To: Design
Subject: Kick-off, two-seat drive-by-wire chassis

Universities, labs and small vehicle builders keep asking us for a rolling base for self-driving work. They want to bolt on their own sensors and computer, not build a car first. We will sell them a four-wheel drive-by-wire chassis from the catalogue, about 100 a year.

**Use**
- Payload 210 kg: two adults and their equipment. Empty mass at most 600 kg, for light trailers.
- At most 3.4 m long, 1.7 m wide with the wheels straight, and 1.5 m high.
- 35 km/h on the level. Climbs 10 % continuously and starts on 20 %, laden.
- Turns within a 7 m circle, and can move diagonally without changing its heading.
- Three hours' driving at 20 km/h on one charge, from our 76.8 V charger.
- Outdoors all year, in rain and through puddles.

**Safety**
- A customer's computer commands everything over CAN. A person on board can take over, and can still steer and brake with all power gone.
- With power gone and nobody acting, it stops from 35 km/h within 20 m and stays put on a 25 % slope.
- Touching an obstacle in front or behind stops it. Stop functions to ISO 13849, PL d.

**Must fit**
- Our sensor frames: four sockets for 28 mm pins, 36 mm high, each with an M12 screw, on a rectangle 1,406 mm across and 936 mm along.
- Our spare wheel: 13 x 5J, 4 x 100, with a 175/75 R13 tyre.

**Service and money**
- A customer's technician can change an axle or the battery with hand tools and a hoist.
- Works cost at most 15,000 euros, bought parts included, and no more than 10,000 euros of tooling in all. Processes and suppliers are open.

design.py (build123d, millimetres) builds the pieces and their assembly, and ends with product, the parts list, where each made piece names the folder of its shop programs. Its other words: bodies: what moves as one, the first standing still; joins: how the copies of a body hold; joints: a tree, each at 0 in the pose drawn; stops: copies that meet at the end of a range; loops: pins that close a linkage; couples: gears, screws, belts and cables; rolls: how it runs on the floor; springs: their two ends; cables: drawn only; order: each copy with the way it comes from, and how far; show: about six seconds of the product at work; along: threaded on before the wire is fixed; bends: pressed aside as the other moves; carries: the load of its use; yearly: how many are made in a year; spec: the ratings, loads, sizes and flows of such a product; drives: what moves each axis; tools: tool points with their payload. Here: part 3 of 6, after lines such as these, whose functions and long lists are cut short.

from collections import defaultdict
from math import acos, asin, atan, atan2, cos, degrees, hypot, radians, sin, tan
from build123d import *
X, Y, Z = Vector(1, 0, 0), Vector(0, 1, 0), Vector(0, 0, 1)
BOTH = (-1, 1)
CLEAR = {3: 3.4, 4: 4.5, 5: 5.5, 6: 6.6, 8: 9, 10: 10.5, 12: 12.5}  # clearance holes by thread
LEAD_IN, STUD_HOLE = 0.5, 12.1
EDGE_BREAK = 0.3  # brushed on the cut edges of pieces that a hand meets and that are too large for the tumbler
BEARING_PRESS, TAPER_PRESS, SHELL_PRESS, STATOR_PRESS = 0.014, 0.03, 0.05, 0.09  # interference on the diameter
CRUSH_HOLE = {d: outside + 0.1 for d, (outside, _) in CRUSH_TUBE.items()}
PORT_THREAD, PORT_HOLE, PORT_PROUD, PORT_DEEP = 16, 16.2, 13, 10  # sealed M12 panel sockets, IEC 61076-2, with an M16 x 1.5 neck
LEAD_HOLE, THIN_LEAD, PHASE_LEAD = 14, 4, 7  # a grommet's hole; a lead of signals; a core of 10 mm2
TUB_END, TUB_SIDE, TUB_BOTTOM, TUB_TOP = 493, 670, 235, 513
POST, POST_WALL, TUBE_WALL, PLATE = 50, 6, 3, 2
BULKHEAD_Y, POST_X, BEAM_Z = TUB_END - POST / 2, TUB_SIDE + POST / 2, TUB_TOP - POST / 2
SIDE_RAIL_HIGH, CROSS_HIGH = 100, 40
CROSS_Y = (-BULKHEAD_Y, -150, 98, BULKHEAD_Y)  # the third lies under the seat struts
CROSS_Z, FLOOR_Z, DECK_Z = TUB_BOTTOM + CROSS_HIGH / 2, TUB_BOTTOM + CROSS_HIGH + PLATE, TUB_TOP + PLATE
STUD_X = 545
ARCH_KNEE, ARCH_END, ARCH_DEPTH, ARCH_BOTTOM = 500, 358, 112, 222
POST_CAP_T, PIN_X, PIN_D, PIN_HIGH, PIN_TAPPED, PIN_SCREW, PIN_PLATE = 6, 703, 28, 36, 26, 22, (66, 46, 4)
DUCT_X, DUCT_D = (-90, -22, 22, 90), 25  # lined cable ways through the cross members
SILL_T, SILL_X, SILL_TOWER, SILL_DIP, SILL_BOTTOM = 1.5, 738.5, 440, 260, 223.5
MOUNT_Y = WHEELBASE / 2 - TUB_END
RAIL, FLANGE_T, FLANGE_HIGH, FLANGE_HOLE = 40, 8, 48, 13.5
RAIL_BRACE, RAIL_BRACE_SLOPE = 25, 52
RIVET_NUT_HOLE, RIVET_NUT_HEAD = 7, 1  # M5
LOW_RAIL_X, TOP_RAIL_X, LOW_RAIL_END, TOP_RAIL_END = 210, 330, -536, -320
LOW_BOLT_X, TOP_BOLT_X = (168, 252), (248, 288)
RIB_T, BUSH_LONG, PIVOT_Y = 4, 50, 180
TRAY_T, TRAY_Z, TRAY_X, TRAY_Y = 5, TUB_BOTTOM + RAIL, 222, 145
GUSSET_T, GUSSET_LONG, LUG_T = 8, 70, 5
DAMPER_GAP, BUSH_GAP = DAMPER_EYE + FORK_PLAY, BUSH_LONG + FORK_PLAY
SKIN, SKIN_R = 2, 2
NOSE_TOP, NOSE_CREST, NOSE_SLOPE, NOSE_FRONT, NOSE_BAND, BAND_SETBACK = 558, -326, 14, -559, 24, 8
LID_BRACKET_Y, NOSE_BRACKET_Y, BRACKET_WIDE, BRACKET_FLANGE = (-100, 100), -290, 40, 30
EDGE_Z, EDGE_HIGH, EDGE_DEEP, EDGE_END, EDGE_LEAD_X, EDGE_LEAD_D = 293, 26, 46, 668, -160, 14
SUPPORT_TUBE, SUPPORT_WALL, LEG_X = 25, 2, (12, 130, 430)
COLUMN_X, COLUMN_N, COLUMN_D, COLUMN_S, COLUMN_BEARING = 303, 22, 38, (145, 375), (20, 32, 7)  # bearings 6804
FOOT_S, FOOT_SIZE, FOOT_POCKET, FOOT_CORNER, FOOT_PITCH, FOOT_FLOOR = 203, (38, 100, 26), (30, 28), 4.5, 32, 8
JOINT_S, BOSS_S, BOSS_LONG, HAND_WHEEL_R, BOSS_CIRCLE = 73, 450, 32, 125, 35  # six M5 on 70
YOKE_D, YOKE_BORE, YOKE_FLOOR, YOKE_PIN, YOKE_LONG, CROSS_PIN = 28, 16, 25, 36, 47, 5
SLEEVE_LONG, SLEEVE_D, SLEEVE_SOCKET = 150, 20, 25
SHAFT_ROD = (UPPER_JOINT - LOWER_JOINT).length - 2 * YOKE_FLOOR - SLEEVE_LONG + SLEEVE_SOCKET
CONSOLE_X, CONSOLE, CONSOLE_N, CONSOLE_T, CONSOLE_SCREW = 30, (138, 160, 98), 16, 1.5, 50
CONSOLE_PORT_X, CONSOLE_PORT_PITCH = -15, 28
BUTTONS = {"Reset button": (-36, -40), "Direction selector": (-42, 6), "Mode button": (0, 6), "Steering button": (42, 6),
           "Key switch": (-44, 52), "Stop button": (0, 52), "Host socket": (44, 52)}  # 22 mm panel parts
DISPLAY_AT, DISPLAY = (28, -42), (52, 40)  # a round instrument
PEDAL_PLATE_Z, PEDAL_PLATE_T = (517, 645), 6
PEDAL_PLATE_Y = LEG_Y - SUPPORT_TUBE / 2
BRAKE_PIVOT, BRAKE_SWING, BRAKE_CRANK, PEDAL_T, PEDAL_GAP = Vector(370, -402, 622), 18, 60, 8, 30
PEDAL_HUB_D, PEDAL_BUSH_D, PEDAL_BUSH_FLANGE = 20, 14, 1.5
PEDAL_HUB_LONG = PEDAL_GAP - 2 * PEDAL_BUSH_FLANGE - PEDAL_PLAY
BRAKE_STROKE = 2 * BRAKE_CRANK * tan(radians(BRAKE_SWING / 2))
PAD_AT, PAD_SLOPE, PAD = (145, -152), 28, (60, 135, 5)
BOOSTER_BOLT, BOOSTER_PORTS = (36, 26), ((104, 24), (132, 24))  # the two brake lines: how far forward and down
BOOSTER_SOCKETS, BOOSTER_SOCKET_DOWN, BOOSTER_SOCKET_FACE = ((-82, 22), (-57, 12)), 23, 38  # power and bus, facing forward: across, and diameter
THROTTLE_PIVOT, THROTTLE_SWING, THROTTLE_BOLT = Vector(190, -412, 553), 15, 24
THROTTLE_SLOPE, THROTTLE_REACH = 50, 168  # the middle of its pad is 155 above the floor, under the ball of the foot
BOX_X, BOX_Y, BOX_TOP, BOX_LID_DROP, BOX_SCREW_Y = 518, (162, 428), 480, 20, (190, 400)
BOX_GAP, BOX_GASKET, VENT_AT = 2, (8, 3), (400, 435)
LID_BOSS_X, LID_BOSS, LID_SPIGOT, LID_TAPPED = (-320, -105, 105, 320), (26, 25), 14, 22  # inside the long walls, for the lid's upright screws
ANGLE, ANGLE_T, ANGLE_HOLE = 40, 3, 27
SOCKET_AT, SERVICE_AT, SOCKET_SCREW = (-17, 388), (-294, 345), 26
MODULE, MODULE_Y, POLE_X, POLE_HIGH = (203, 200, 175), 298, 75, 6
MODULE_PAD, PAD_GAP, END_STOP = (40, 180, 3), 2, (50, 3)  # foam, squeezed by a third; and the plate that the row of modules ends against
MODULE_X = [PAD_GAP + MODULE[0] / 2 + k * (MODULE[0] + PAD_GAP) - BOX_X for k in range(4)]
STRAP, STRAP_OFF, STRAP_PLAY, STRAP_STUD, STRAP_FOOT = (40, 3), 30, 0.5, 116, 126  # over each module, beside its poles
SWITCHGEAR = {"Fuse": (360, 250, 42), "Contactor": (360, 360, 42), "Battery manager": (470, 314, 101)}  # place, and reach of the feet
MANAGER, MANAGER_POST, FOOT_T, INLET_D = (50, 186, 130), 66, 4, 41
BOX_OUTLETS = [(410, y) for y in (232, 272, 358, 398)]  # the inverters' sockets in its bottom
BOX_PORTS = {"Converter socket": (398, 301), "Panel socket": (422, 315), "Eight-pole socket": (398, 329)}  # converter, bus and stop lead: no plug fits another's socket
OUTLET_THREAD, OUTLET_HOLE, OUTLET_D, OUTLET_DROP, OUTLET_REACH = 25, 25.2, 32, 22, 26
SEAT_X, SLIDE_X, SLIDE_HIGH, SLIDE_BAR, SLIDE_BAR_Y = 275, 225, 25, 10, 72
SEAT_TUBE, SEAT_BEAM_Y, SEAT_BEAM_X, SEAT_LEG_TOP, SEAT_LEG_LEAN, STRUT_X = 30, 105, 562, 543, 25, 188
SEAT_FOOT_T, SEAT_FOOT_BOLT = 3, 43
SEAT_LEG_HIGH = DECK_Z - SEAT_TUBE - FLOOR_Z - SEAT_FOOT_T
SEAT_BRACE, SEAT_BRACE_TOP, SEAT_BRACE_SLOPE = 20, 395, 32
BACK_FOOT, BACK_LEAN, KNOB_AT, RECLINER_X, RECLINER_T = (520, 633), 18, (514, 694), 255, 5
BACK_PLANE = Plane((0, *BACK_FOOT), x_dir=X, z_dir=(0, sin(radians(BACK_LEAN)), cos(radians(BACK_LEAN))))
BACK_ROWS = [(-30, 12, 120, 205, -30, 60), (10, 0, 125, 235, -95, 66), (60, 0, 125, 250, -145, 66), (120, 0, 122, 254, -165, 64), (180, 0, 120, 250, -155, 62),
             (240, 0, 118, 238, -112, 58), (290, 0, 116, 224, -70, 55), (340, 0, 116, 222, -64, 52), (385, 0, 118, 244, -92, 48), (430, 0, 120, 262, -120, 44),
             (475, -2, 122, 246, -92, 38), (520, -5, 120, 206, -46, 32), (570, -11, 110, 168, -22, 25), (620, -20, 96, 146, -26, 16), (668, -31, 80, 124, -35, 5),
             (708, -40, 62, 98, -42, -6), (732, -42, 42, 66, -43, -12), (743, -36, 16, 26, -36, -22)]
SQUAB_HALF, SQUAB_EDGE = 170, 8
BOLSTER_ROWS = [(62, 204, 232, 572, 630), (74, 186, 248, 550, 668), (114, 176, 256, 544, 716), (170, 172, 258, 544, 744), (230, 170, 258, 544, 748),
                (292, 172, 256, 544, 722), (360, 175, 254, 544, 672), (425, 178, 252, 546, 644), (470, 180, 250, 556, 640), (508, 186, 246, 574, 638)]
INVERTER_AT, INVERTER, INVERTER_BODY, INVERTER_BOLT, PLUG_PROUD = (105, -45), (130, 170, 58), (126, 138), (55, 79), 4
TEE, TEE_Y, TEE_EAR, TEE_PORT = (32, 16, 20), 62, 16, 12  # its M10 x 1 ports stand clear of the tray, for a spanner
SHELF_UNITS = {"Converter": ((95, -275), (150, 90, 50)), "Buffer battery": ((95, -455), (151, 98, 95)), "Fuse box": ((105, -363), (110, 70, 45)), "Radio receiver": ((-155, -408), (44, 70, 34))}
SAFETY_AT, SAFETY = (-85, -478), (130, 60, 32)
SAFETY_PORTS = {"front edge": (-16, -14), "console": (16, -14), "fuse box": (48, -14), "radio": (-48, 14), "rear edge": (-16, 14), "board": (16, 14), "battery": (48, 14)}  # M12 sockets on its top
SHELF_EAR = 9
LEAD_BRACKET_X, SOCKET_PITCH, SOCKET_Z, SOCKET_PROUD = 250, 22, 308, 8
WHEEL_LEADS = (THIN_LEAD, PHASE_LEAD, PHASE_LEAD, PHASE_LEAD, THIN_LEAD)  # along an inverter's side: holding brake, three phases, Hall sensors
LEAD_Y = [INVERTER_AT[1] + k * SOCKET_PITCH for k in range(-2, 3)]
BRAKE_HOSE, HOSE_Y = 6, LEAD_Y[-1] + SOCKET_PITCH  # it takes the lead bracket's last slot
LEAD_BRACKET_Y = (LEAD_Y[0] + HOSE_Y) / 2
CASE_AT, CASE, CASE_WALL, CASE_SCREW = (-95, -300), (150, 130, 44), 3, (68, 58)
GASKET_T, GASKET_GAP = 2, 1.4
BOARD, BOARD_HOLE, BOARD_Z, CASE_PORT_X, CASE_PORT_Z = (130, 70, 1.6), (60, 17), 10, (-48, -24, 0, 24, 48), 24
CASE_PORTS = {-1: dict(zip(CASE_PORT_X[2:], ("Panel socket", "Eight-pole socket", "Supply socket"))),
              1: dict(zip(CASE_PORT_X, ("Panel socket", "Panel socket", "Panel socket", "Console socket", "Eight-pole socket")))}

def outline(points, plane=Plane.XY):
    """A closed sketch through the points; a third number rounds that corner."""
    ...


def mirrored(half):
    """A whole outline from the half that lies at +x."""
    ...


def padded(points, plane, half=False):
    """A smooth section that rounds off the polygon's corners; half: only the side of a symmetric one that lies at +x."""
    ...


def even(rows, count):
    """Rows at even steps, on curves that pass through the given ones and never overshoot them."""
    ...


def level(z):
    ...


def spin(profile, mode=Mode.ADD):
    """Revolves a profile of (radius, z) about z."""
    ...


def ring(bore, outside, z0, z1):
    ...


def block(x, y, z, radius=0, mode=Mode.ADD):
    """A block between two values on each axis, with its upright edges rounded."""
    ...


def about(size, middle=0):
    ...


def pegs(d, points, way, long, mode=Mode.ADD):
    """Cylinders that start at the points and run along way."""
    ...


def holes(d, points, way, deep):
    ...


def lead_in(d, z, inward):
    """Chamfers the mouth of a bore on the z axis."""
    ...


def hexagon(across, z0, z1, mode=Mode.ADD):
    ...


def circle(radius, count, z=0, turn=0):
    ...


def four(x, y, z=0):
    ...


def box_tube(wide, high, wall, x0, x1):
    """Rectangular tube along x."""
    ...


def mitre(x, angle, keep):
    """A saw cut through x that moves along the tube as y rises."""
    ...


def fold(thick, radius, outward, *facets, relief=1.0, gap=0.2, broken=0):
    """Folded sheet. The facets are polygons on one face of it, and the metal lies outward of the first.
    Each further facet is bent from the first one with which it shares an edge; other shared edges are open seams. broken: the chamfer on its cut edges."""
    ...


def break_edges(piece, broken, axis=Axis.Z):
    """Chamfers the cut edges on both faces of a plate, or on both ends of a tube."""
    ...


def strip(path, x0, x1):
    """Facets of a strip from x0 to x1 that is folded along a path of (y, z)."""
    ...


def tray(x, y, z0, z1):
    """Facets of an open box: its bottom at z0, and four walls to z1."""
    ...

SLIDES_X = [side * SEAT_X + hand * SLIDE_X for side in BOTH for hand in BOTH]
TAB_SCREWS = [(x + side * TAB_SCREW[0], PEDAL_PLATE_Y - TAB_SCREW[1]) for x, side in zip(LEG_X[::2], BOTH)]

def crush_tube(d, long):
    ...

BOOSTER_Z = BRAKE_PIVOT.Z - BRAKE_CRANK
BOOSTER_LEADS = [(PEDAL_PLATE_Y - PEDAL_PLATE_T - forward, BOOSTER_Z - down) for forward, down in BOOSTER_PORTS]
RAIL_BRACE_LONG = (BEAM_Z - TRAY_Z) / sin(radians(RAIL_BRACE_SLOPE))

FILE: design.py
BOOSTER_BOLTS = [(BRAKE_PIVOT.X + x, BOOSTER_Z + z) for x, z, _ in four(*BOOSTER_BOLT)]
THROTTLE_BOLTS = [(THROTTLE_PIVOT.X, THROTTLE_PIVOT.Z + end * THROTTLE_BOLT) for end in BOTH]


def make_pedal_plate(broken=EDGE_BREAK):
    with BuildPart() as plate:
        block((LEG_X[1] - SUPPORT_TUBE / 2 + 4, LEG_X[2] + SUPPORT_TUBE / 2 - 4), PEDAL_PLATE_Z, (0, PEDAL_PLATE_T), 3)
        holes(CLEAR[6], BOOSTER_BOLTS + THROTTLE_BOLTS, Z, PEDAL_PLATE_T)
        holes(30, [(BRAKE_PIVOT.X, BOOSTER_Z)], Z, PEDAL_PLATE_T)
        break_edges(plate, broken)
    return plate.part


def make_pedal_lug():
    back = PEDAL_PLATE_Y - BRAKE_PIVOT.Y
    with BuildPart() as lug:
        extrude(outline([(back, -18), (16, -14, 13), (16, 14, 13), (back, 18)]), LUG_T)
        holes(10.3, [(0, 0)], Z, LUG_T)
    return lug.part


def make_brake_lever():
    pad, along = Vector(PAD_AT), Vector(1, 0).rotate(Axis.Z, -PAD_SLOPE)
    toe, heel = pad - along * 8, pad + along * 22
    with BuildPart() as lever:
        extrude(outline([(-18, 18, 16), (16, 18, 14), (76, -62, 20), (86, -128, 12), (112, -152, 12), (toe.X, toe.Y), (heel.X, heel.Y), (118, -176, 22), (66, -142, 24), (52, -76, 10), (-6, -78, 12), (-18, -20, 20)]), PEDAL_T / 2, both=True)
        holes(PEDAL_HUB_D + 0.2, [(0, 0, -PEDAL_T / 2)], Z, PEDAL_T)
        with BuildSketch():
            with Locations((BRAKE_STROKE / 2, -BRAKE_CRANK)):
                SlotOverall(12, 8.3, rotation=BRAKE_SWING / 2 + 90)
        extrude(amount=PEDAL_T, both=True, mode=Mode.SUBTRACT)
    return lever.part


def make_brake_pad():
    with BuildPart() as pad:
        block(about(PAD[1]), about(PAD[0]), (0, PAD[2]), 10)
        holes(10, [(x, y) for x in (-45, -15, 15, 45) for y in (-18, 18)], Z, PAD[2])  # grip
    return pad.part


def make_pedal_hub():
    with BuildPart() as hub:
        ring(PEDAL_BUSH_D, PEDAL_HUB_D, *about(PEDAL_HUB_LONG))
    return hub.part


def make_pedal_bush():
    with BuildPart() as bush:
        spin([(5.05, -10), (PEDAL_BUSH_D / 2 + 0.03, -10), (PEDAL_BUSH_D / 2 + 0.03, 0), (9, 0), (9, PEDAL_BUSH_FLANGE), (5.05, PEDAL_BUSH_FLANGE)])
    return bush.part


def make_booster():
    """z runs forward from the pedal plate."""
    with BuildPart() as booster:
        block(about(90), about(70), (0, 14), 9)
        spin([(0, 14), (40, 14), (43, 20), (43, 52), (34, 62), (21, 64), (21, 74), (17, 76), (17, 148), (14, 152), (0, 152)])
        pegs(52, [(62, -14, 4)], Z, 62)  # motor
        block((20, 70), (-38, 8), (4, 20), 8)
        block(about(56), (30, 48), (22, 96), 7)  # reservoir
        pegs(12, [(0, 0, 84)], Y, 36)
        pegs(24, [(0, 48, 44)], Y, 4)
        for forward, down in BOOSTER_PORTS:
            pegs(13, [(0, 0, forward)], -Y, down)  # outlets
        block((BOOSTER_SOCKETS[0][0] - 14, -30), about(26, -BOOSTER_SOCKET_DOWN), (4, BOOSTER_SOCKET_FACE - 8), 4)
        for x, d in BOOSTER_SOCKETS:
            pegs(d, [(x, -BOOSTER_SOCKET_DOWN, BOOSTER_SOCKET_FACE)], -Z, 10)
        pegs(15, [(0, 0, z) for z in (92, 120)], X, 28)  # pressure sensors
        pegs(12, [(0, 0, z) for z in (110, 140)], Y, 27)
        holes(24.2, [(0, 0, 0)], Z, 70)
        holes(6, four(*BOOSTER_BOLT), Z, 12)
    return booster.part


CLEVIS_Z = PEDAL_PLATE_Y - PEDAL_PLATE_T - BRAKE_PIVOT.Y - BRAKE_STROKE / 2


def make_brake_piston():
    with BuildPart() as piston:
        spin([(0, 70 - BRAKE_STROKE), (12, 70 - BRAKE_STROKE), (12, 4), (5, 2), (5, CLEVIS_Z + 24), (0, CLEVIS_Z + 24)])
        block(about(16), about(16), (CLEVIS_Z - 9, CLEVIS_Z + 32), 2)
        block(about(PEDAL_T + 0.6), about(16), (CLEVIS_Z - 9, CLEVIS_Z + 26), mode=Mode.SUBTRACT)
        holes(8.05, [(-8, 0, CLEVIS_Z)], X, 16)
    return piston.part


def make_throttle_case():
    """x runs back from the pivot, y up."""
    back = PEDAL_PLATE_Y - THROTTLE_PIVOT.Y
    with BuildPart() as case:
        block((back, 16), about(2 * THROTTLE_BOLT + 20), about(36), 6)
        pegs(30, [(0, 0, -18)], -Z, 10)  # sensor
        holes(26.4, [(0, 0, -7.2)], Z, 14.4)
        swept = [Vector(60, y).rotate(Axis.Z, -THROTTLE_SLOPE - turn) for y, turn in ((7, 0), (-7, THROTTLE_SWING))]
        root = [Vector(0, y).rotate(Axis.Z, -THROTTLE_SLOPE - turn) for y, turn in ((-7, THROTTLE_SWING), (7, 0))]
        extrude(outline([(p.X, p.Y) for p in (*swept, *root)]), 7.2, both=True, mode=Mode.SUBTRACT)
        holes(6, [(back, end * THROTTLE_BOLT, 0) for end in BOTH], X, 11)
    return case.part


def make_throttle_lever():
    with BuildPart() as lever:
        pegs(26, [(0, 0, -7)], Z, 14)
        with Locations(Rot(0, 0, -THROTTLE_SLOPE)):
            Box(THROTTLE_REACH + 10, 14, 14, align=(Align.MIN, Align.CENTER, Align.CENTER))
            with Locations((THROTTLE_REACH, 9, 0)):
                Box(90, 8, 44)
    return lever.part


COLUMN_TUBE_BORE, COLUMN_SEAT = COLUMN_BEARING[1] - 4, COLUMN_BEARING[1] - BEARING_PRESS


def make_column_tube():
    long, seat, wide = COLUMN_S[1] - COLUMN_S[0], COLUMN_SEAT, COLUMN_BEARING[2]
    with BuildPart() as tube:
        ring(COLUMN_TUBE_BORE, COLUMN_D, 0, long)
        chamfer([end.outer_wire().edge() for end in tube.faces().filter_by(Axis.Z)], LEAD_IN)
        holes(seat, [(0, 0, 0), (0, 0, long - wide)], Z, wide)
        lead_in(seat, 0, 1)
        lead_in(seat, long, -1)
    return tube.part


def make_column_foot():
    with BuildPart() as foot:
        block(about(FOOT_SIZE[0]), about(FOOT_SIZE[1]), (0, FOOT_SIZE[2]), 2)
        for k in (-1, 0, 1):
            block(about(FOOT_POCKET[0]), about(FOOT_POCKET[1], k * FOOT_PITCH), (FOOT_FLOOR, FOOT_SIZE[2]), FOOT_CORNER, Mode.SUBTRACT)
        holes(CLEAR[8], [(0, end * FOOT_PITCH) for end in BOTH], Z, FOOT_FLOOR)
    return foot.part


COLUMN_END, COLUMN_NUT, COLUMN_NUT_HIGH = JOINT_S + YOKE_FLOOR, COLUMN_S[0] - 13, 9.6
BOSS_PIN = BOSS_S + 11
COLUMN_LOWER = [(YOKE_BORE / 2 - 1, COLUMN_END), (YOKE_BORE / 2 - 0.02, COLUMN_END + 1), (YOKE_BORE / 2 - 0.02, COLUMN_NUT), (9, COLUMN_NUT), (10, COLUMN_NUT + 1),
                (10, COLUMN_S[1] - 9), (10 + BEARING_PRESS / 2, COLUMN_S[1] - 8), (10 + BEARING_PRESS / 2, COLUMN_S[1])]
COLUMN_UPPER = [(11.5, COLUMN_S[1]), (11.5, BOSS_S), (8.98, BOSS_S), (8.98, BOSS_S + BOSS_LONG - 3), (8, BOSS_S + BOSS_LONG - 2)]


def make_column_shaft():
    with BuildPart() as shaft:
        spin([(0, COLUMN_END), *COLUMN_LOWER, *COLUMN_UPPER, (0, COLUMN_UPPER[-1][1])])
        holes(CROSS_PIN, [(-12, 0, z) for z in (JOINT_S + YOKE_PIN, BOSS_PIN)], X, 24)
    return shaft.part


def make_column_nut():
    with BuildPart() as nut:
        spin([(10, 0), (13, 0), (13.5, 3), (16, 3), (16, COLUMN_NUT_HIGH - 1.5), (11.8, COLUMN_NUT_HIGH - 0.4), (11.8, COLUMN_NUT_HIGH), (10, COLUMN_NUT_HIGH)])
        with PolarLocations(16, 4):
            Box(4, 4, 2 * COLUMN_NUT_HIGH, mode=Mode.SUBTRACT)
    return nut.part


BOSS = [(9, LEAD_IN), (9 + LEAD_IN, 0), (17, 0), (18, 1), (18, BOSS_LONG - 14), (24, BOSS_LONG - 8), (43, BOSS_LONG - 8), (43, BOSS_LONG), (9, BOSS_LONG)]


def make_wheel_boss():
    with BuildPart() as boss:
        spin(BOSS)
        holes(5, circle(BOSS_CIRCLE, 6, BOSS_LONG), -Z, 8)
        holes(CROSS_PIN, [(-18, 0, BOSS_PIN - BOSS_S)], X, 36)
    return boss.part


def make_hand_wheel():
    grip, dish = 12, 20
    with BuildPart() as wheel:
        spin([(0, 0), (46, 0), (46, 4), (27, 4), (26, 14, 4), (0, 16)])
        with Locations((0, 0, dish)):
            Torus(HAND_WHEEL_R - grip, grip)
        with BuildPart(mode=Mode.PRIVATE) as spoke:
            extrude(outline([(42, 0), (HAND_WHEEL_R - grip, dish - 2), (HAND_WHEEL_R - grip, dish + 3), (42, 4)], Plane.XZ), 30, both=True)
            extrude(outline([(36, -24), (74, -16), (HAND_WHEEL_R - grip - 4, -13), (HAND_WHEEL_R - grip - 4, 13), (74, 16), (36, 24)]), 30, mode=Mode.INTERSECT)
            holes(14, [(62, 0), (86, 0)], Z, 30)
        with Locations(*(Rot(0, 0, turn) for turn in (0, 180, 270))):
            add(spoke.part)
        holes(CLEAR[5], circle(BOSS_CIRCLE, 6, 0, 30), Z, 4)
    return wheel.part


def make_yoke():
    with BuildPart() as yoke:
        pegs(YOKE_D, [(0, 0, 20)], Z, YOKE_LONG - 20)
        extrude(outline([(-8, -8, 7.5), (8, -8, 7.5), (8, 26), (-8, 26)], Plane.YZ), 18, both=True)
        block(about(24), about(20), (-10, 20), mode=Mode.SUBTRACT)
        holes(8.1, [(-18, 0, 0)], X, 36)
        holes(YOKE_BORE, [(0, 0, YOKE_FLOOR)], Z, YOKE_LONG)
        holes(CROSS_PIN, [(-YOKE_D, 0, YOKE_PIN)], X, 2 * YOKE_D)
    return yoke.part


def make_joint_cross():
    with BuildPart() as cross:
        Box(12, 12, 10)
        for way in (X, Y):
            pegs(8, [way * -18], way, 36)
    return cross.part


SLEEVE = [(YOKE_BORE / 2 - 1, 0), (YOKE_BORE / 2 - 0.02, 1), (YOKE_BORE / 2 - 0.02, YOKE_LONG - YOKE_FLOOR + 2), (SLEEVE_D / 2, YOKE_LONG - YOKE_FLOOR + 4), (SLEEVE_D / 2, SLEEVE_LONG)]


def make_shaft_sleeve():
    with BuildPart() as sleeve:
        spin([(0, 0), *SLEEVE, (0, SLEEVE_LONG)])
        holes(YOKE_BORE + 0.1, [(0, 0, SLEEVE_LONG)], -Z, SLEEVE_SOCKET)
        holes(CROSS_PIN, [(-YOKE_BORE, 0, YOKE_PIN - YOKE_FLOOR)], X, 2 * YOKE_BORE)
    return sleeve.part


def make_shaft_rod():
    with BuildPart() as rod:
        pegs(YOKE_BORE, [(0, 0, 0)], Z, SHAFT_ROD)
        holes(CROSS_PIN, [(-YOKE_BORE, 0, SHAFT_ROD - YOKE_PIN + YOKE_FLOOR)], X, 2 * YOKE_BORE)
    return rod.part


CLINCH_HOLE = 6.4
CONSOLE_BACK_T, CONSOLE_LIP, CONSOLE_MIDDLE = 3, 26, CONSOLE_N - CONSOLE_T - CONSOLE[1] / 2
CONSOLE_PORTS = {name: (CONSOLE_PORT_X - CONSOLE_X, CONSOLE_MIDDLE + SUPPORT_TUBE / 2 + down) for name, down in (("Eight-pole socket", 0), ("Console socket", CONSOLE_PORT_PITCH))}


def make_console_back():
    half, high = CONSOLE[0] / 2, CONSOLE[1] / 2 - 0.5
    with BuildPart() as back:
        fold(CONSOLE_BACK_T, CONSOLE_BACK_T, Z, [(-half, -high, 0), (half, -high, 0), (half, high, 0), (-half, high, 0)],
             *([(side * half, -high, 0), (side * half, high, 0), (side * half, high, CONSOLE_LIP), (side * half, -high, CONSOLE_LIP)] for side in BOTH))
        for side in BOTH:
            holes(CLINCH_HOLE, [(side * half, end * CONSOLE_SCREW, CONSOLE_LIP - 9) for end in BOTH], X * -side, CONSOLE_BACK_T)
        holes(PORT_HOLE, CONSOLE_PORTS.values(), Z, CONSOLE_BACK_T)
    return back.part


def make_console():
    with BuildPart() as console:
        fold(CONSOLE_T, CONSOLE_T, Z, *tray(about(CONSOLE[0]), about(CONSOLE[1]), CONSOLE[2], 0))
        holes(22.3, [(*at, CONSOLE[2]) for at in BUTTONS.values()], Z, CONSOLE_T)
        holes(DISPLAY[0] + 0.4, [(*DISPLAY_AT, CONSOLE[2])], Z, CONSOLE_T)
        for side in BOTH:
            holes(CLEAR[5], [(side * CONSOLE[0] / 2, end * CONSOLE_SCREW, CONSOLE_LIP - 9) for end in BOTH], X * side, CONSOLE_T)
    return console.part


def make_panel_switch(head_d, head_high):
    with BuildPart() as switch:
        spin([(0, -48), (9.5, -48), (9.5, -14), (11, -14), (11, 0), (14, 0), (14, 3), (9, 4), (9, head_high / 2), (head_d / 2, head_high / 2 + 1), (head_d / 2, head_high - 2), (head_d / 2 - 3, head_high), (0, head_high)])
    return switch.part


def make_direction_selector():
    """Its grip points up for forward, across for neutral and down for reverse."""
    knob = make_panel_switch(22, 10)
    with BuildPart() as selector:
        add(knob)
        block((-11, 17), about(6), (10, 22), 2)
    return selector.part


def make_display():
    """Shows direction, who is in command, steering mode, speed, charge and faults."""
    radius, deep = DISPLAY[0] / 2, DISPLAY[1]
    with BuildPart() as display:
        spin([(0, -deep), (radius - 2, -deep), (radius - 2, -16), (radius, -16), (radius, 0), (radius + 3, 0), (radius + 3, 4), (radius, 6), (radius - 2, 6), (radius - 2, 4), (0, 4)])
    return display.part


def make_display_nut():
    with BuildPart() as nut:
        ring(DISPLAY[0], DISPLAY[0] + 9, 0, 8)
        holes(4, circle(DISPLAY[0] / 2 + 5, 8), Z, 8)
    return nut.part


def make_panel_nut(d, across, high):
    with BuildPart() as nut:
        hexagon(across, 0, high)
        holes(d, [(0, 0)], Z, high)
    return nut.part


def port_body():
    """z runs out from the wall. An O-ring under its flange seals the hole."""
    pegs(PORT_THREAD, [(0, 0, 0)], -Z, PORT_DEEP)
    hexagon(19, 0, 3)


M12_SOCKETS = {"Supply socket": (4, "T-coded, 63 V 12 A"), "Panel socket": (5, "A-coded, 60 V 4 A"), "Eight-pole socket": (8, "A-coded, 30 V 2 A"), "Console socket": (12, "A-coded, 30 V 1.5 A")}


def make_panel_socket(name):
    poles, floor = M12_SOCKETS[name][0], PORT_PROUD - 8
    with BuildPart() as socket:
        port_body()
        pegs(12, [(0, 0, 3)], Z, PORT_PROUD - 3)
        holes(8.3, [(0, 0, PORT_PROUD)], -Z, 8)
        block((3.4, 4.5), about(1.5), (floor, PORT_PROUD))  # key
        pegs(0.8, circle(2.7, poles, floor, 180 / poles), Z, 5)
    return socket.part


def make_vent_plug():
    with BuildPart() as plug:
        port_body()
        pegs(17, [(0, 0, 3)], Z, 4)
        holes(2, circle(8.5, 6, 4), Z, 2)
    return plug.part


# ---------------------------------------------------------------- battery

BOX_FLOOR = FLOOR_Z + PLATE
STRAP_STUDS = [(x + STRAP_OFF, MODULE_Y + end * STRAP_STUD) for x in MODULE_X for end in BOTH]
GEAR_STUDS = [(x, y + end * reach) for x, y, reach in SWITCHGEAR.values() for end in BOTH]
BOX_STUDS = STRAP_STUDS + GEAR_STUDS
BOX_SCREW_Z = BOX_TOP - BOX_LID_DROP / 2 - 1
BOX_SCREWS = [(Vector(side * BOX_X, y, BOX_SCREW_Z), X * side) for side in BOTH for y in BOX_SCREW_Y]  # on the inner face of an end wall, and the way out
LID_BOSSES = [(x, y - end * LID_BOSS[0] / 2, BOX_TOP) for y, end in zip(BOX_Y, BOTH) for x in LID_BOSS_X]
INLETS = {"Charging socket": SOCKET_AT, "Service plug": SERVICE_AT}


def make_battery_box():
    """Its four corners are welded tight, seams and reliefs; the beads aren't drawn"""
    with BuildPart() as box:
        fold(PLATE, PLATE, -Z, *tray((-BOX_X, BOX_X), BOX_Y, BOX_FLOOR, BOX_TOP - BOX_GAP))
        holes(6, [(*p, FLOOR_Z) for p in BOX_STUDS], Z, PLATE)
        holes(OUTLET_HOLE, [(*p, FLOOR_Z) for p in BOX_OUTLETS], Z, PLATE)
        holes(PORT_HOLE, [(*p, FLOOR_Z) for p in BOX_PORTS.values()], Z, PLATE)
        holes(PORT_HOLE, [(VENT_AT[0], BOX_Y[1], VENT_AT[1])], Y, PLATE)
        for spot, out in BOX_SCREWS:
            holes(CLINCH_HOLE, [spot], out, PLATE)
        for x, z in INLETS.values():
            holes(INLET_D + 1, [(x, BOX_Y[0], z)], -Y, PLATE)
            holes(CLEAR[4], [(x + u, BOX_Y[0], z + v) for u, v, _ in four(SOCKET_SCREW, SOCKET_SCREW)], -Y, PLATE)
    return box.part


LID_BOSS_LONG = LID_BOSS[1] + BOX_GASKET[1]
LID_BOSS_SIDE = [(LID_SPIGOT / 2 - LEAD_IN, 0), (LID_SPIGOT / 2, -LEAD_IN), (LID_SPIGOT / 2, -BOX_GASKET[1]), (LID_BOSS[0] / 2, -BOX_GASKET[1]), (LID_BOSS[0] / 2, -LID_BOSS_LONG)]


def make_lid_boss():
    """The lid stops on its spigot. The outer four also take the M8 eyes by which the 75 kg pack is hoisted"""
    with BuildPart() as boss:
        spin([(0, 0), *LID_BOSS_SIDE, (0, -LID_BOSS_LONG)])
        holes(8, [(0, 0, 0)], -Z, LID_TAPPED)
    return boss.part


def make_end_stop():
    """Welded to the bottom and both walls, under the cables"""
    (high, thick), half, corner = END_STOP, (BOX_Y[1] - BOX_Y[0]) / 2, 5
    with BuildPart() as stop:
        extrude(outline(mirrored([(half - corner, 0), (half, corner), (half, high)])), thick)
    return stop.part


STRAP_LEG, STRAP_HIGH, STRAP_HOLE = MODULE[1] / 2 + STRAP_PLAY, MODULE[2] + PAD_GAP, 7


def make_module_strap():
    """With its two studs it holds a module down, and fore and aft, at 20 g"""
    (wide, thick), half = STRAP, [(STRAP_LEG, STRAP_HIGH), (STRAP_LEG, 0), (STRAP_FOOT, 0)]
    with BuildPart() as strap:
        fold(thick, thick, Z, *strip([*((-y, z) for y, z in reversed(half)), *half], *about(wide)))
        holes(STRAP_HOLE, [(0, end * STRAP_STUD) for end in BOTH], Z, thick)
    return strap.part


def make_module_pad():
    """Drawn free"""
    with BuildPart() as pad:
        block(about(MODULE_PAD[0]), about(MODULE_PAD[1]), (0, MODULE_PAD[2]))
    return pad.part


LID_PLAY = PLATE + 0.3


def make_battery_lid():
    with BuildPart() as cover:
        fold(SILL_T, SILL_T, Z, *tray((-BOX_X - LID_PLAY, BOX_X + LID_PLAY), (BOX_Y[0] - LID_PLAY, BOX_Y[1] + LID_PLAY), BOX_TOP, BOX_TOP - BOX_LID_DROP))
        for spot, out in BOX_SCREWS:
            holes(CLEAR[5], [spot + out * LID_PLAY], out, SILL_T)
        holes(CLEAR[8], LID_BOSSES, Z, SILL_T)
    return cover.part


def make_battery_gasket():
    """Drawn free; the box's rim sinks into it by a third"""
    wide, thick = BOX_GASKET
    with BuildPart() as gasket:
        for grow, mode in ((PLATE, Mode.ADD), (PLATE - wide, Mode.SUBTRACT)):
            block((-BOX_X - grow, BOX_X + grow), (BOX_Y[0] - grow, BOX_Y[1] + grow), (BOX_TOP - thick, BOX_TOP), 2, mode)
    return gasket.part


def make_power_socket():
    """Angled, with two keyed poles; z runs down from the box's bottom, and its mouth faces x"""
    with BuildPart() as socket:
        pegs(OUTLET_THREAD, [(0, 0, 0)], -Z, PORT_DEEP)
        pegs(OUTLET_D, [(0, 0, 0)], Z, OUTLET_DROP + OUTLET_D / 2)
        pegs(OUTLET_D - 4, [(0, 0, OUTLET_DROP)], X, OUTLET_REACH)
        holes(OUTLET_D - 10, [(OUTLET_REACH, 0, OUTLET_DROP)], -X, 1)
    return socket.part


def make_converter_socket():
    """A bayonet with two keyed, shrouded poles, too wide for any M12 plug"""
    with BuildPart() as socket:
        port_body()
        pegs(17, [(0, 0, 3)], Z, PORT_PROUD - 3)
        pegs(2.5, [(-10, 0, PORT_PROUD - 4)], X, 20)
        holes(4, [(0, side * 3.5, PORT_PROUD) for side in BOTH], -Z, 9)
        block((6.5, 9), about(3), (PORT_PROUD - 2, PORT_PROUD), mode=Mode.SUBTRACT)  # key
    return socket.part


def make_floor_angle():
    with BuildPart() as angle:
        fold(ANGLE_T, ANGLE_T, Y, *strip([(0, ANGLE + 6), (0, 0), (ANGLE, 0)], *about(ANGLE)))
        holes(CLEAR[8], [(0, ANGLE_HOLE, 0)], Z, ANGLE_T)
    return angle.part


POLE_Y, POLE_Z = -MODULE[1] / 2 + 22, MODULE[2] + POLE_HIGH


def make_battery_module():
    with BuildPart() as module:
        block(about(MODULE[0]), about(MODULE[1]), (0, MODULE[2]), 5)
        with Locations(*((k * MODULE[0] / 6, 25, MODULE[2]) for k in range(-2, 3))):
            Box(2, MODULE[1] - 70, 3, mode=Mode.SUBTRACT)  # six cells
        pegs(20, [(side * POLE_X, POLE_Y, MODULE[2]) for side in BOTH], Z, POLE_HIGH)
        holes(6, [(side * POLE_X, POLE_Y, POLE_Z) for side in BOTH], -Z, 12)
    return module.part


BUS_PITCH, BUS_T = MODULE_X[1] - MODULE_X[0] - 2 * POLE_X, 3


def make_bus_bar():
    with BuildPart() as bar:
        with BuildSketch():
            SlotOverall(BUS_PITCH + 22, 22)
        extrude(amount=BUS_T)
        holes(CLEAR[6], [(x, 0) for x in about(BUS_PITCH)], Z, BUS_T)
    return bar.part


def switchgear_foot(name, wide):
    reach = SWITCHGEAR[name][2]
    block(about(wide), about(2 * reach + 16), (0, FOOT_T), 5)
    holes(CLEAR[6], [(0, end * reach) for end in BOTH], Z, FOOT_T)


def make_contactor():
    with BuildPart() as contactor:
        switchgear_foot("Contactor", 40)
        spin([(0, 0), (29, 0), (29, 62), (26, 66), (0, 66)])
        pegs(14, [(0, end * 14, 66) for end in BOTH], Z, 14)
    return contactor.part


def make_fuse():
    with BuildPart() as fuse:
        switchgear_foot("Fuse", 36)
        block(about(32), about(60), (FOOT_T, 34), 4)
        pegs(12, [(0, end * 20, 34) for end in BOTH], Z, 12)
    return fuse.part


def make_battery_manager():
    with BuildPart() as manager:
        switchgear_foot("Battery manager", MANAGER[0])
        block(about(MANAGER[0]), about(MANAGER[1]), (FOOT_T, MANAGER[2]), 3)
        for d, spots in ((17, BOX_OUTLETS), (10, BOX_PORTS.values())):
            pegs(d, [(-MANAGER[0] / 2, y - SWITCHGEAR["Battery manager"][1], MANAGER_POST) for _, y in spots], -X, SOCKET_PROUD)
    return manager.part


def inlet_flange():
    block(about(2 * SOCKET_SCREW + 14), about(2 * SOCKET_SCREW + 14), (0, 6), 7)
    pegs(INLET_D, [(0, 0, 0)], -Z, 24)
    holes(4, four(SOCKET_SCREW, SOCKET_SCREW), Z, 6)


def make_charging_socket():
    with BuildPart() as socket:
        inlet_flange()
        spin([(0, 6), (27, 6), (27, 20), (23, 20), (23, 14), (0, 14)])
        holes(8, [(0, 0, 14), *circle(14, 6, 14)], -Z, 20)
    return socket.part


def make_service_plug():
    with BuildPart() as plug:
        inlet_flange()
        block(about(42), about(38), (6, 30), 5)
        block(about(46), about(10), (24, 38), 2)
    return plug.part


def make_grommet(bore):
    """Slit, so that it goes round a lead that has its plug on; the slit isn't drawn"""
    hole = LEAD_HOLE / 2
    with BuildPart() as grommet:
        spin([(bore / 2, -5.5), (hole - 1, -5.5), (hole + 0.8, -3.5), (hole + 0.8, -3), (hole + 0.2, -3), (hole + 0.2, 0), (hole + 3, 0), (hole + 3, 2), (bore / 2, 2)])
    return grommet.part


# ---------------------------------------------------------------- seats

SEAT_LEG_LONG = SEAT_LEG_HIGH / cos(radians(SEAT_LEG_LEAN))
BRACE_TO_LEG = 90 - SEAT_LEG_LEAN - SEAT_BRACE_SLOPE
SEAT_BRACE_LONG = ((SEAT_LEG_TOP - SEAT_BRACE_TOP) * cos(radians(SEAT_LEG_LEAN)) - SEAT_TUBE / 2) / sin(radians(BRACE_TO_LEG))


def make_seat_beam():
    with BuildPart() as beam:
        box_tube(SEAT_TUBE, SEAT_TUBE, PLATE, -SEAT_BEAM_X, SEAT_BEAM_X)
        holes(CRUSH_HOLE[8], [(x, 0, -SEAT_TUBE / 2) for x in SLIDES_X], Z, SEAT_TUBE)
        break_edges(beam, EDGE_BREAK, Axis.X)
    return beam.part


def make_seat_crush_tube():
    with BuildPart() as tube:
        crush_tube(8, SEAT_TUBE)
    return tube.part


def make_seat_leg():
    with BuildPart() as tube:
        box_tube(SEAT_TUBE, SEAT_TUBE, PLATE, -SEAT_TUBE, SEAT_LEG_LONG + SEAT_TUBE)
        mitre(0, SEAT_LEG_LEAN, Keep.TOP)
        mitre(SEAT_LEG_LONG, SEAT_LEG_LEAN, Keep.BOTTOM)
    return tube.part


def make_seat_brace():
    with BuildPart() as tube:
        box_tube(SEAT_BRACE, SEAT_BRACE, PLATE, -SEAT_BRACE, SEAT_BRACE_LONG + SEAT_BRACE)
        mitre(0, 90 - SEAT_BRACE_SLOPE, Keep.TOP)
        mitre(SEAT_BRACE_LONG, BRACE_TO_LEG - 90, Keep.BOTTOM)
    return tube.part


def make_seat_strut():
    with BuildPart() as tube:
        box_tube(SEAT_TUBE, SEAT_TUBE, PLATE, FLOOR_Z, DECK_Z - SEAT_TUBE)
    return tube.part


def make_seat_foot():
    with BuildPart() as plate:
        block((-30, 28), about(2 * SEAT_FOOT_BOLT + 28), (0, SEAT_FOOT_T), 5)
        holes(CLEAR[8], [(0, end * SEAT_FOOT_BOLT) for end in BOTH], Z, SEAT_FOOT_T)
    return plate.part


SLIDE_STUDS = ((SEAT_BEAM_Y, SEAT_TUBE + 12), (BULKHEAD_Y, PLATE + POST + 12))


def make_seat_slide():
    with BuildPart() as slide:
        block(about(34), (SEAT_BEAM_Y - 18, BULKHEAD_Y + 16), (0, 4), 3)
        block(about(30), (SEAT_BEAM_Y - 10, BULKHEAD_Y - 10), (4, SLIDE_HIGH))
        for y in (SEAT_BEAM_Y - 13, BULKHEAD_Y - 7):  # end brackets
            block(about(33), about(6, y), (4, SLIDE_HIGH - 1))
        holes(SLIDE_BAR + 4, [(0, SEAT_BEAM_Y - 18, 14)], Y, 38)
        with BuildSketch(Plane.YZ):
            with Locations((SEAT_BEAM_Y + 40, 14), (BULKHEAD_Y - 70, 14)):
                SlotOverall(26, 9)
        extrude(amount=20, both=True, mode=Mode.SUBTRACT)
        for y, long in SLIDE_STUDS:
            pegs(8, [(0, y, 0)], -Z, long)
    return slide.part


def make_slide_bar():
    """Lifted, it frees both slides of a seat."""
    with BuildPart() as bar:
        with BuildLine(level(14)) as path:
            FilletPolyline((-SLIDE_X, SEAT_BEAM_Y + 20), (-SLIDE_X, SLIDE_BAR_Y), (SLIDE_X, SLIDE_BAR_Y), (SLIDE_X, SEAT_BEAM_Y + 20), radius=15)
        with BuildSketch(Plane(path.line @ 0, z_dir=path.line % 0)):
            Circle(SLIDE_BAR / 2)
        sweep()
    return bar.part

def make_seat_cushion():
    def section(y, x0, x1, z0, z1):
        wide, high = x1 - x0, z1 - z0
        return padded([(x0, z0), (x0 + wide / 2, z0), (x1, z0), (x1, z0 + 0.3 * high), (x1, z1), (x0 + wide / 3, z1), (x0 - wide / 5, z0 + 0.55 * high), (x0, z0 + 0.15 * high)], Plane.XZ.offset(-y))

    low = DECK_Z + SLIDE_HIGH
    with BuildPart() as cushion:
        extrude(outline([(86, low + 6, 14), (74, 662, 36), (250, 652, 300), (455, 618, 60), (530, 622, 10), (525, 585, 10), (450, low + 6, 30)], Plane.YZ), SQUAB_HALF, both=True)
        fillet(cushion.faces().filter_by(Axis.X).edges(), SQUAB_EDGE)  # a deep seam parts it from each bolster
        block(about(2 * BOLSTER_ROWS[2][1] + 20), (SEAT_BEAM_Y + 5, BULKHEAD_Y - 30), (low + 10, low + 70))  # the core under the seams
        with BuildPart(mode=Mode.PRIVATE) as bolster:
            loft([section(*row) for row in even(BOLSTER_ROWS, 22)])
        add(bolster.part)
        mirror(bolster.part, about=Plane.YZ)
        block(about(2 * SLIDE_X + 24), (SEAT_BEAM_Y - 5, BULKHEAD_Y - 30), (low, low + 30), 10)
        heel = BACK_ROWS[0][0]
        extrude(outline([(100, heel), (-40, heel), (-108, 8), (-108, 60), (100, 60)], Plane(BACK_PLANE.origin, x_dir=BACK_PLANE.y_dir, z_dir=X)), 300, both=True, mode=Mode.SUBTRACT)
        for side in BOTH:
            block(about(40, side * (RECLINER_X - RECLINER_T / 2 + 20)), (325, 600), (low, 800), mode=Mode.SUBTRACT)
    return cushion.part


def make_seat_back():
    """z runs up the backrest, y back from its panel."""
    def section(high, face, panel, wide, wing, back):
        thick = min(52, 0.5 * (wide - panel))
        half = [(panel * 0.9, face), (panel * 1.1, face), (wide - thick, wing), (wide + 2, wing - 2), (wide + 2, wing + 0.24 * (back - wing)), (min(wide * 0.94, panel + 46 + max(0, 200 - high) / 6), back), (panel * 0.6, back)]
        return padded(half, level(high), half=True)

    seam = 3.5
    with BuildPart() as back:
        loft([section(*row) for row in even(BACK_ROWS, 30)])
        mirror(about=Plane.YZ)
        for side in BOTH:  # harness slots
            extrude(outline([(side * x, z, r) for x, z, r in ((46, 545, 10), (98, 528, 12), (134, 566, 12), (120, 612, 12), (46, 572, 10))], Plane.XZ), 150, both=True, mode=Mode.SUBTRACT)
        with BuildSketch(Plane.XZ.offset(4)):
            for grow, mode in ((0, Mode.ADD), (-seam, Mode.SUBTRACT)):
                add(outline(mirrored([(110 + grow, 20 - grow), (104 + grow, 425 + grow, 95 + grow)])), mode=mode)
            with Locations((0, 140), (0, 300)):
                Rectangle(210, seam)
        extrude(amount=-9, mode=Mode.SUBTRACT)
    return back.part


def make_recliner():
    y, z = KNOB_AT
    with BuildPart() as plate:
        extrude(outline([(330, 565, 10), (468, 560, 20), (y + 22, z - 25, 60), (562, 852, 10), (526, 864, 10), (y - 30, z, 40), (436, 640, 60)], Plane.YZ), RECLINER_T / 2, both=True)
    return plate.part


def make_recliner_knob():
    with BuildPart() as knob:
        pegs(24, [(0, 0, 0)], Z, 8)
        extrude(outline([(x, y, 26) for x, y, _ in circle(68, 3, 0, 30)], level(8)), 22)
        fillet(knob.faces().sort_by(Axis.Z)[-1].edges(), 5)
        holes(30, [(0, 0, 30)], -Z, 10)
    return knob.part


# ---------------------------------------------------------------- electrics

def make_inverter():
    wide, long, high = INVERTER
    with BuildPart() as inverter:
        block(about(wide), about(long), (0, 8), 5)
        block(about(INVERTER_BODY[0]), about(INVERTER_BODY[1]), (8, high), 3)
        with Locations(*((x, 0, high) for x in range(-54, 55, 12))):
            Box(6, long, 14, mode=Mode.SUBTRACT)  # fins
        for d, y in zip(WHEEL_LEADS, LEAD_Y):  # keyed sockets toward the wheel
            pegs(2 * d + 4, [(INVERTER_BODY[0] / 2, y - INVERTER_AT[1], SOCKET_Z - TRAY_Z - TRAY_T)], X, SOCKET_PROUD)
        block(about(INVERTER_BODY[0] - 8), about(INVERTER_BODY[1] + 2 * PLUG_PROUD), (10, 50))  # sockets of supplies and bus, at both ends
        holes(CLEAR[5], four(*INVERTER_BOLT), Z, 8)
    return inverter.part


def tee_body():
    block(about(TEE[0]), about(TEE[1]), (0, TEE[2]), 2)
    block(about(16), (-TEE_EAR - 8, 0), (0, FOOT_T), 4)
    holes(CLEAR[5], [(0, -TEE_EAR)], Z, FOOT_T)


def make_brake_tee():
    with BuildPart() as tee:
        tee_body()
    return tee.part


def make_brake_valve():
    """Above its knee the rear brakes get a third of any further pressure, so that the front wheels lock first."""
    with BuildPart() as valve:
        tee_body()
        pegs(TEE[1] - 1, [(0, 0, TEE[2])], Z, 22)
    return valve.part


def ears(size, high=FOOT_T):
    block(about(size[0] + 4 * SHELF_EAR), about(24), (0, high), 5)
    holes(CLEAR[5], [(side * (size[0] / 2 + SHELF_EAR), 0) for side in BOTH], Z, high)


def make_shelf_unit(name):
    size = SHELF_UNITS[name][1]
    with BuildPart() as unit:
        block(about(size[0]), about(size[1]), (0, size[2]), 5)
        ears(size)
        pegs(12, [(side * size[0] / 3, 0, size[2]) for side in BOTH], Z, 6)  # terminals
    return unit.part


def make_safety_controller():
    with BuildPart() as unit:
        block(about(SAFETY[0]), about(SAFETY[1]), (0, SAFETY[2]), 5)
        ears(SAFETY)
        pegs(12, [(*p, SAFETY[2]) for p in SAFETY_PORTS.values()], Z, PORT_PROUD)
    return unit.part


def make_control_case():
    wide, long, high = CASE
    with BuildPart() as case:
        block(about(wide), about(long), (0, high - GASKET_GAP), 7)
        ears(CASE)
        block(about(wide - 2 * CASE_WALL), about(long - 2 * CASE_WALL), (CASE_WALL, high), 4, Mode.SUBTRACT)
        pegs(11, four(*CASE_SCREW), Z, high - GASKET_GAP)
        pegs(7, four(*CASE_SCREW), Z, high)  # the lid stops on these
        pegs(8, four(*BOARD_HOLE), Z, BOARD_Z)
        holes(2.3, four(*CASE_SCREW, high), -Z, 12)
        holes(2.3, four(*BOARD_HOLE, BOARD_Z), -Z, BOARD_Z - 1.5)
        for end in BOTH:
            holes(PORT_HOLE, [(x, end * long / 2, CASE_PORT_Z) for x in CASE_PORTS[end]], Y * -end, CASE_WALL)
    return case.part


def make_case_gasket():
    with BuildPart() as gasket:
        block(about(CASE[0]), about(CASE[1]), (0, GASKET_T), 7)
        block(about(CASE[0] - 2 * CASE_WALL), about(CASE[1] - 2 * CASE_WALL), (0, GASKET_T), 4, Mode.SUBTRACT)
    return gasket.part


def make_control_lid():
    with BuildPart() as cover:
        block(about(CASE[0]), about(CASE[1]), (0, SKIN), 7)
        holes(CLEAR[3], four(*CASE_SCREW), Z, SKIN)
    return cover.part


def make_control_board():
    with BuildPart() as board:
        block(about(BOARD[0]), about(BOARD[1]), (0, BOARD[2]), 2)
        holes(3.2, four(*BOARD_HOLE), Z, BOARD[2])
    return board.part


# ---------------------------------------------------------------- standard fasteners

SCREW_HEAD = {"Cap screw": {4: (7, 4), 5: (8.5, 5), 6: (10, 6), 8: (13, 8)}, "Button screw": {5: (9.5, 2.75), 6: (10.5, 3.3), 8: (14, 4.4), 10: (17.5, 5.5)}, "Bolt": {8: (13, 5.3), 10: (16, 6.4), 12: (18, 7.5)}, "Tapping screw": {2.9: (5.6, 2.4)}}
NUT = {"Lock nut": {6: (10, 5.2, 7), 8: (13, 6.8, 9.2), 10: (16, 8.4, 11.4), 12: (18, 10.8, 14.4)}, "Thin nut": {12: (18, 6, 6)}}


def make_screw(kind, d, long):
    across, high = SCREW_HEAD[kind][d]
    with BuildPart() as screw:
        spin([(0, -long), (d / 2 - 0.4, -long), (d / 2, 0.4 - long), (d / 2, 0), (0, 0)])
        if kind == "Bolt":
            hexagon(across, 0, high)
        else:
            crown = across / 2 - 0.4 if kind == "Cap screw" else across / 4
            spin([(0, 0), (across / 2, 0), (across / 2, high - 0.4 if kind == "Cap screw" else high / 4), (crown, high), (0, high)])
            hexagon(0.6 * d, high / 2, high, Mode.SUBTRACT)
    return screw.part


def make_washer(bore, outside, thick):
    with BuildPart() as washer:
        ring(bore, outside, 0, thick)
    return washer.part


def make_nut(kind, d):
    across, body, high = NUT[kind][d]
    with BuildPart() as nut:
        hexagon(across, 0, body)
        pegs(0.9 * across, [(0, 0, 0)], Z, high)
        holes(d, [(0, 0, 0)], Z, high)
    return nut.part


SHOULDER_SCREW = {8: (13, 5.5, 6, 11), 10: (16, 7, 8, 13)}  # ISO 7379 by shoulder: head across and high, thread and its length


def make_shoulder_screw(d, long):
    across, high, size, threaded = SHOULDER_SCREW[d]
    with BuildPart() as screw:
        spin([(0, high), (across / 2, high), (across / 2, 0), (d / 2 - 0.01, 0), (d / 2 - 0.01, -long), (size / 2, -long), (size / 2, 0.5 - long - threaded), (size / 2 - 0.5, -long - threaded), (0, -long - threaded)])
        hexagon(d / 2, high / 2, high, Mode.SUBTRACT)
    return screw.part


def make_spring_pin(long):
    """Drawn nearly as it sits; free, it is half a millimetre thicker."""
    radius = CROSS_PIN / 2 + 0.04
    with BuildPart() as pin:
        spin([(radius - 1, 0), (radius - 0.3, 0), (radius, 1), (radius, long - 1), (radius - 0.3, long), (radius - 1, long)])
        block((0, CROSS_PIN), about(0.4), (0, long), mode=Mode.SUBTRACT)
    return pin.part


def make_rivet_nut():
    """Drawn without the bulge that it forms behind the wall"""
    with BuildPart() as nut:
        spin([(2.5, -11), (RIVET_NUT_HOLE / 2, -11), (RIVET_NUT_HOLE / 2, 0), (5, 0), (5, RIVET_NUT_HEAD), (2.7, RIVET_NUT_HEAD), (2.7, -4), (2.5, -4)])
    return nut.part


def make_pin(d, z0, z1):
    with BuildPart() as pin:
        spin([(0, z0), (d / 2 - 0.5, z0), (d / 2, z0 + 0.5), (d / 2, z1 - 0.5), (d / 2 - 0.5, z1), (0, z1)])
    return pin.part


def make_clinch_nut():
    with BuildPart() as nut:
        spin([(2.5, -0.9), (3.2, -0.9), (3.2, 0), (4.35, 0), (4.35, 2), (2.5, 2)])
    return nut.part


def make_eye_bolt():
    with BuildPart() as eye:
        spin([(0, -10), (3, -10), (3, 0), (8.5, 0), (7, 5), (0, 5)])
        with Locations((0, 0, 15)):
            Torus(10.5, 3, rotation=(90, 0, 0))
    return eye.part


# ---------------------------------------------------------------- where each copy goes, in the order of assembly

PLACES, BODIES, JOINS = defaultdict(list), defaultdict(list, frame=[]), []
JOINTS, LOOPS, COUPLES, STOPS, SPRINGS, BENDS, DRIVES, WHEELS, CABLES = ([] for _ in range(9))


def at(origin=(0, 0, 0), z=Z, x=None):
    return Plane(origin, x_dir=x, z_dir=z).location


def plain(vector):
    return [round(v, 10) for v in vector]


class Bench:
    """A group that is built aside. Places and ways are given in its own frame.
    A weldment is welded in a jig that is pinned in its holes, and is coated before anything else goes on it. Screws in tapped metal go in with thread locker."""

    def __init__(self, name, frame=Location(), body="frame"):
        self.name, self.frame, self.body, self.steps = name, frame, body, []

    def point(self, p):
        return plain((self.frame * Pos(Vector(p))).position)

    def way(self, v):
        return plain(Vector(self.point(v)) - self.frame.position)

    def step(self, copies, way, travel):
        move = {"path": [self.way(v) for v in way]} if isinstance(way, list) else {"from": self.way(way), "travel": travel}
        self.steps.append({"put": copies, **(move if self.steps else {})})

    def copy(self, name, place=Location(), body=None):
        PLACES[name].append(self.frame * place)
        BODIES[body or self.body].append(f"{name}-{len(PLACES[name])}")
        return BODIES[body or self.body][-1]

    def put(self, name, place=Location(), way=Z, travel=100, body=None, **joins):
        """One copy, or a list of them that go in from the same side."""
        copies = [self.copy(name, p, body) for p in (place if isinstance(place, list) else [place])]
        self.step(copies, way, travel)
        JOINS.extend([copy, other, kind] for kind, others in joins.items() for other in ([others] if isinstance(others, str) else others) for copy in copies)
        return copies if isinstance(place, list) else copies[0]

    def unit(self, parts, way=Z, travel=100):
        """The parts of one bought unit, each as (name, place, body)."""
        copies = [self.copy(*part) for part in parts]
        self.step(copies, way, travel)
        return copies

    def mount(self, group, way=Z, travel=100):
        self.steps.append({"group": group.name, "steps": group.steps})
        first = all("group" in step for step in self.steps)
        self.step(["@" + group.name], way, travel)
        if first:
            self.steps[-1] = {"put": ["@" + group.name]}

    def screws(self, name, points, way, body=None, then=()):
        """then: further moves on its way out."""
        travel = float(name.rpartition("x")[2]) + 2
        return self.put(name, [at(p, way) for p in points], [way * travel, *then] if then else way, travel, body)

    def nuts(self, name, points, way, travel=16, body=None):
        return self.put(name, [at(p, way) for p in points], way, travel, body)

    def bolts(self, name, points, way, grip, body=None, then=()):
        """Screws with their heads toward way, and lock nuts on the far side."""
        size, _, long = name.rpartition(" ")[2].partition("x")
        for p in points:
            self.screws(name, [p], way, body, then)
            self.nuts("Lock nut " + size, [Vector(p) - way * grip], -way, float(long) - grip + 1, body)

    def joint(self, name, kind, on, moves, point, axis, span=None, **more):
        JOINTS.append({"name": name, "type": kind, "on": on, "moves": moves, "at": self.point(point), "axis": self.way(axis), **({"range": span} if span else {}), **more})


def centre_frame():
    b, beams, decks = Bench("centre frame"), {}, {}
    rails = {-1: b.put("Side rail", at((-POST_X, 0, TUB_BOTTOM + SIDE_RAIL_HIGH / 2), x=Y))}
    inner = b.put("Cross member", [at((0, y, CROSS_Z)) for y in CROSS_Y[1:3]], X, 100, weld=rails[-1])
    rails[1] = b.put("Side rail", at((POST_X, 0, TUB_BOTTOM + SIDE_RAIL_HIGH / 2), x=Y), X, weld=inner)
    posts = {(side, end): b.put("Corner post", at((side * POST_X, end * BULKHEAD_Y, 0), Y * end, Z), Y * end, weld=rails[side]) for side in BOTH for end in BOTH}
    sills = {end: b.put("Bulkhead sill" if end < 0 else "Rear bulkhead sill", at((0, end * BULKHEAD_Y, CROSS_Z)), Y * end, weld=[posts[side, end] for side in BOTH]) for end in BOTH}
    for end, member in sills.items():
        b.put("Axle dowel", [at((side * LOW_RAIL_X, end * TUB_END, CROSS_Z), Y * end) for side in BOTH], Y * end, 60, weld=member)
    ACCESS_TUBES.extend(b.put("Access tube", [at((x, BULKHEAD_Y, CROSS_Z)) for x in SLIDES_X], Z, 50, weld=sills[1]))  # dressed flush
    floor = b.put("Floor", at((0, 0, FLOOR_Z - PLATE)), Z, 300, weld=[*inner, *sills.values(), *rails.values()])
    for end, word in ((-1, "Front"), (1, "Rear")):
        studs = b.put("Bulkhead stud", [at((side * STUD_X, end * BULKHEAD_Y, 0), Y, Z) for side in BOTH], Z, weld=floor)
        beam = beams[end] = b.put(word + " beam", at((0, end * BULKHEAD_Y, BEAM_Z)), Y * end, weld=[*studs, *(posts[side, end] for side in BOTH)])
        for member, xs, z in ((sills[end], LOW_BOLT_X, CROSS_Z), (beam, TOP_BOLT_X, BEAM_Z)):
            b.put("Axle crush tube", [at((side * x, end * BULKHEAD_Y, z), Y) for side in BOTH for x in xs], Y * end, 60, weld=member)
        xs, way = (LEG_X, -Y) if end < 0 else (SLIDES_X, Z)
        b.put("Beam crush tube", [at((x, end * BULKHEAD_Y, BEAM_Z), way) for x in xs], way, 60, weld=beam)
        panels = [b.put("Arch panel", at((0, end * TUB_END, (TUB_TOP + ARCH_BOTTOM) / 2), Y * -end, Z * -side * end), Y * end, 150, weld=[beam, sills[end]]) for side in BOTH]
        decks[end] = b.put(word + " deck", at((0, end * BULKHEAD_Y, TUB_TOP), x=X * -end), weld=[beam, *panels])
        for side in BOTH:
            b.put("Post cap", at((side * PIN_X, end * BULKHEAD_Y, TUB_TOP - POST_CAP_T), x=X * side), weld=posts[side, end])
    b.put("Rivet nut", [Pos(*p, TUB_TOP) for p in TAB_SCREWS], Z, 20, crimp=beams[-1])
    b.put("Case grommet", [Pos(BRAKE_PIVOT.X, y, DECK_Z) for y, _ in BOOSTER_LEADS], snap=decks[-1])
    for y, member in zip(CROSS_Y, (sills[-1], *inner, sills[1])):
        b.put("Duct liner", [at((x, y, CROSS_Z), Y) for x in DUCT_X], Y, 60, glue=member)
    return b


def subframe(name, frame):
    b = Bench(name + " subframe", frame)
    across = lambda y: at((0, y + RIB_T / 2, 0), -Y, X)
    near, far = about(BUSH_GAP + RIB_T, PIVOT_Y)
    rib = b.put("Rib", across(near))
    lower = b.put("Lower rail", [at((side * LOW_RAIL_X, 0, CROSS_Z), Z, Y) for side in BOTH], -Y, 300, weld=rib)
    upper = b.put("Upper rail", [at((side * TOP_RAIL_X, 0, BEAM_Z), X * side, Y) for side in BOTH], -Y, 300, weld=rib)
    b.put("Rib", across(far), Y, 250, weld=lower + upper)
    tray = b.put("Axle tray", at((0, 0, TRAY_Z)), Z, 300, weld=lower)
    for end in (1, -1):
        b.put("Damper bridge", across(end * (DAMPER_GAP + RIB_T) / 2), -Y, 600, weld=upper)
    for y in (near, far):
        b.put("Rib", across(-y), -Y, 420, weld=lower + upper)
    rise, brackets = Y.rotate(Axis.X, RAIL_BRACE_SLOPE), []
    for side, low, top in zip(BOTH, lower, upper):
        b.put("Lower flange", at((0, MOUNT_Y, CROSS_Z), -Y, X * side), Y, weld=low)
        plate = b.put("Upper flange", at((0, MOUNT_Y, BEAM_Z), -Y, X * side), Y, weld=top)
        b.put("Rail brace", at(Vector(side * LOW_RAIL_X, MOUNT_Y - FLANGE_T, BEAM_Z) - rise * RAIL_BRACE_LONG, X, rise), X * -side, weld=[low, plate])
        brackets.append(b.put("Lead bracket", at((side * LEAD_BRACKET_X, LEAD_BRACKET_Y, 0), Z, Y * -side), X * side, 300, weld=tray))
    beam = b.put("Bumper beam", at((0, NOSE_FRONT + RAIL / 2, TRAY_Z + RAIL / 2)), Z, 300, weld=lower)
    if name == "front":
        b.put("Nose shelf", at((0, 0, TRAY_Z)), Z, 300, weld=lower)
    for side, rail, bracket in zip(BOTH, upper, brackets):
        b.put("Rivet nut", [at((side * (TOP_RAIL_X + RAIL / 2), y, BEAM_Z), X * side) for y in (*LID_BRACKET_Y, NOSE_BRACKET_Y)], X * side, 20, crimp=rail)
        for d, y in [*zip(WHEEL_LEADS, LEAD_Y), (BRAKE_HOSE, HOSE_Y)]:
            b.put({PHASE_LEAD: "Grommet", THIN_LEAD: "Case grommet", BRAKE_HOSE: "Hose grommet"}[d], at((side * (LEAD_BRACKET_X + PLATE), y, SOCKET_Z), X * side), X * side, 20, snap=bracket)
    b.put("Case grommet", at((EDGE_LEAD_X, NOSE_FRONT + RAIL, EDGE_Z), Y), Y, 12, snap=beam)
    return b
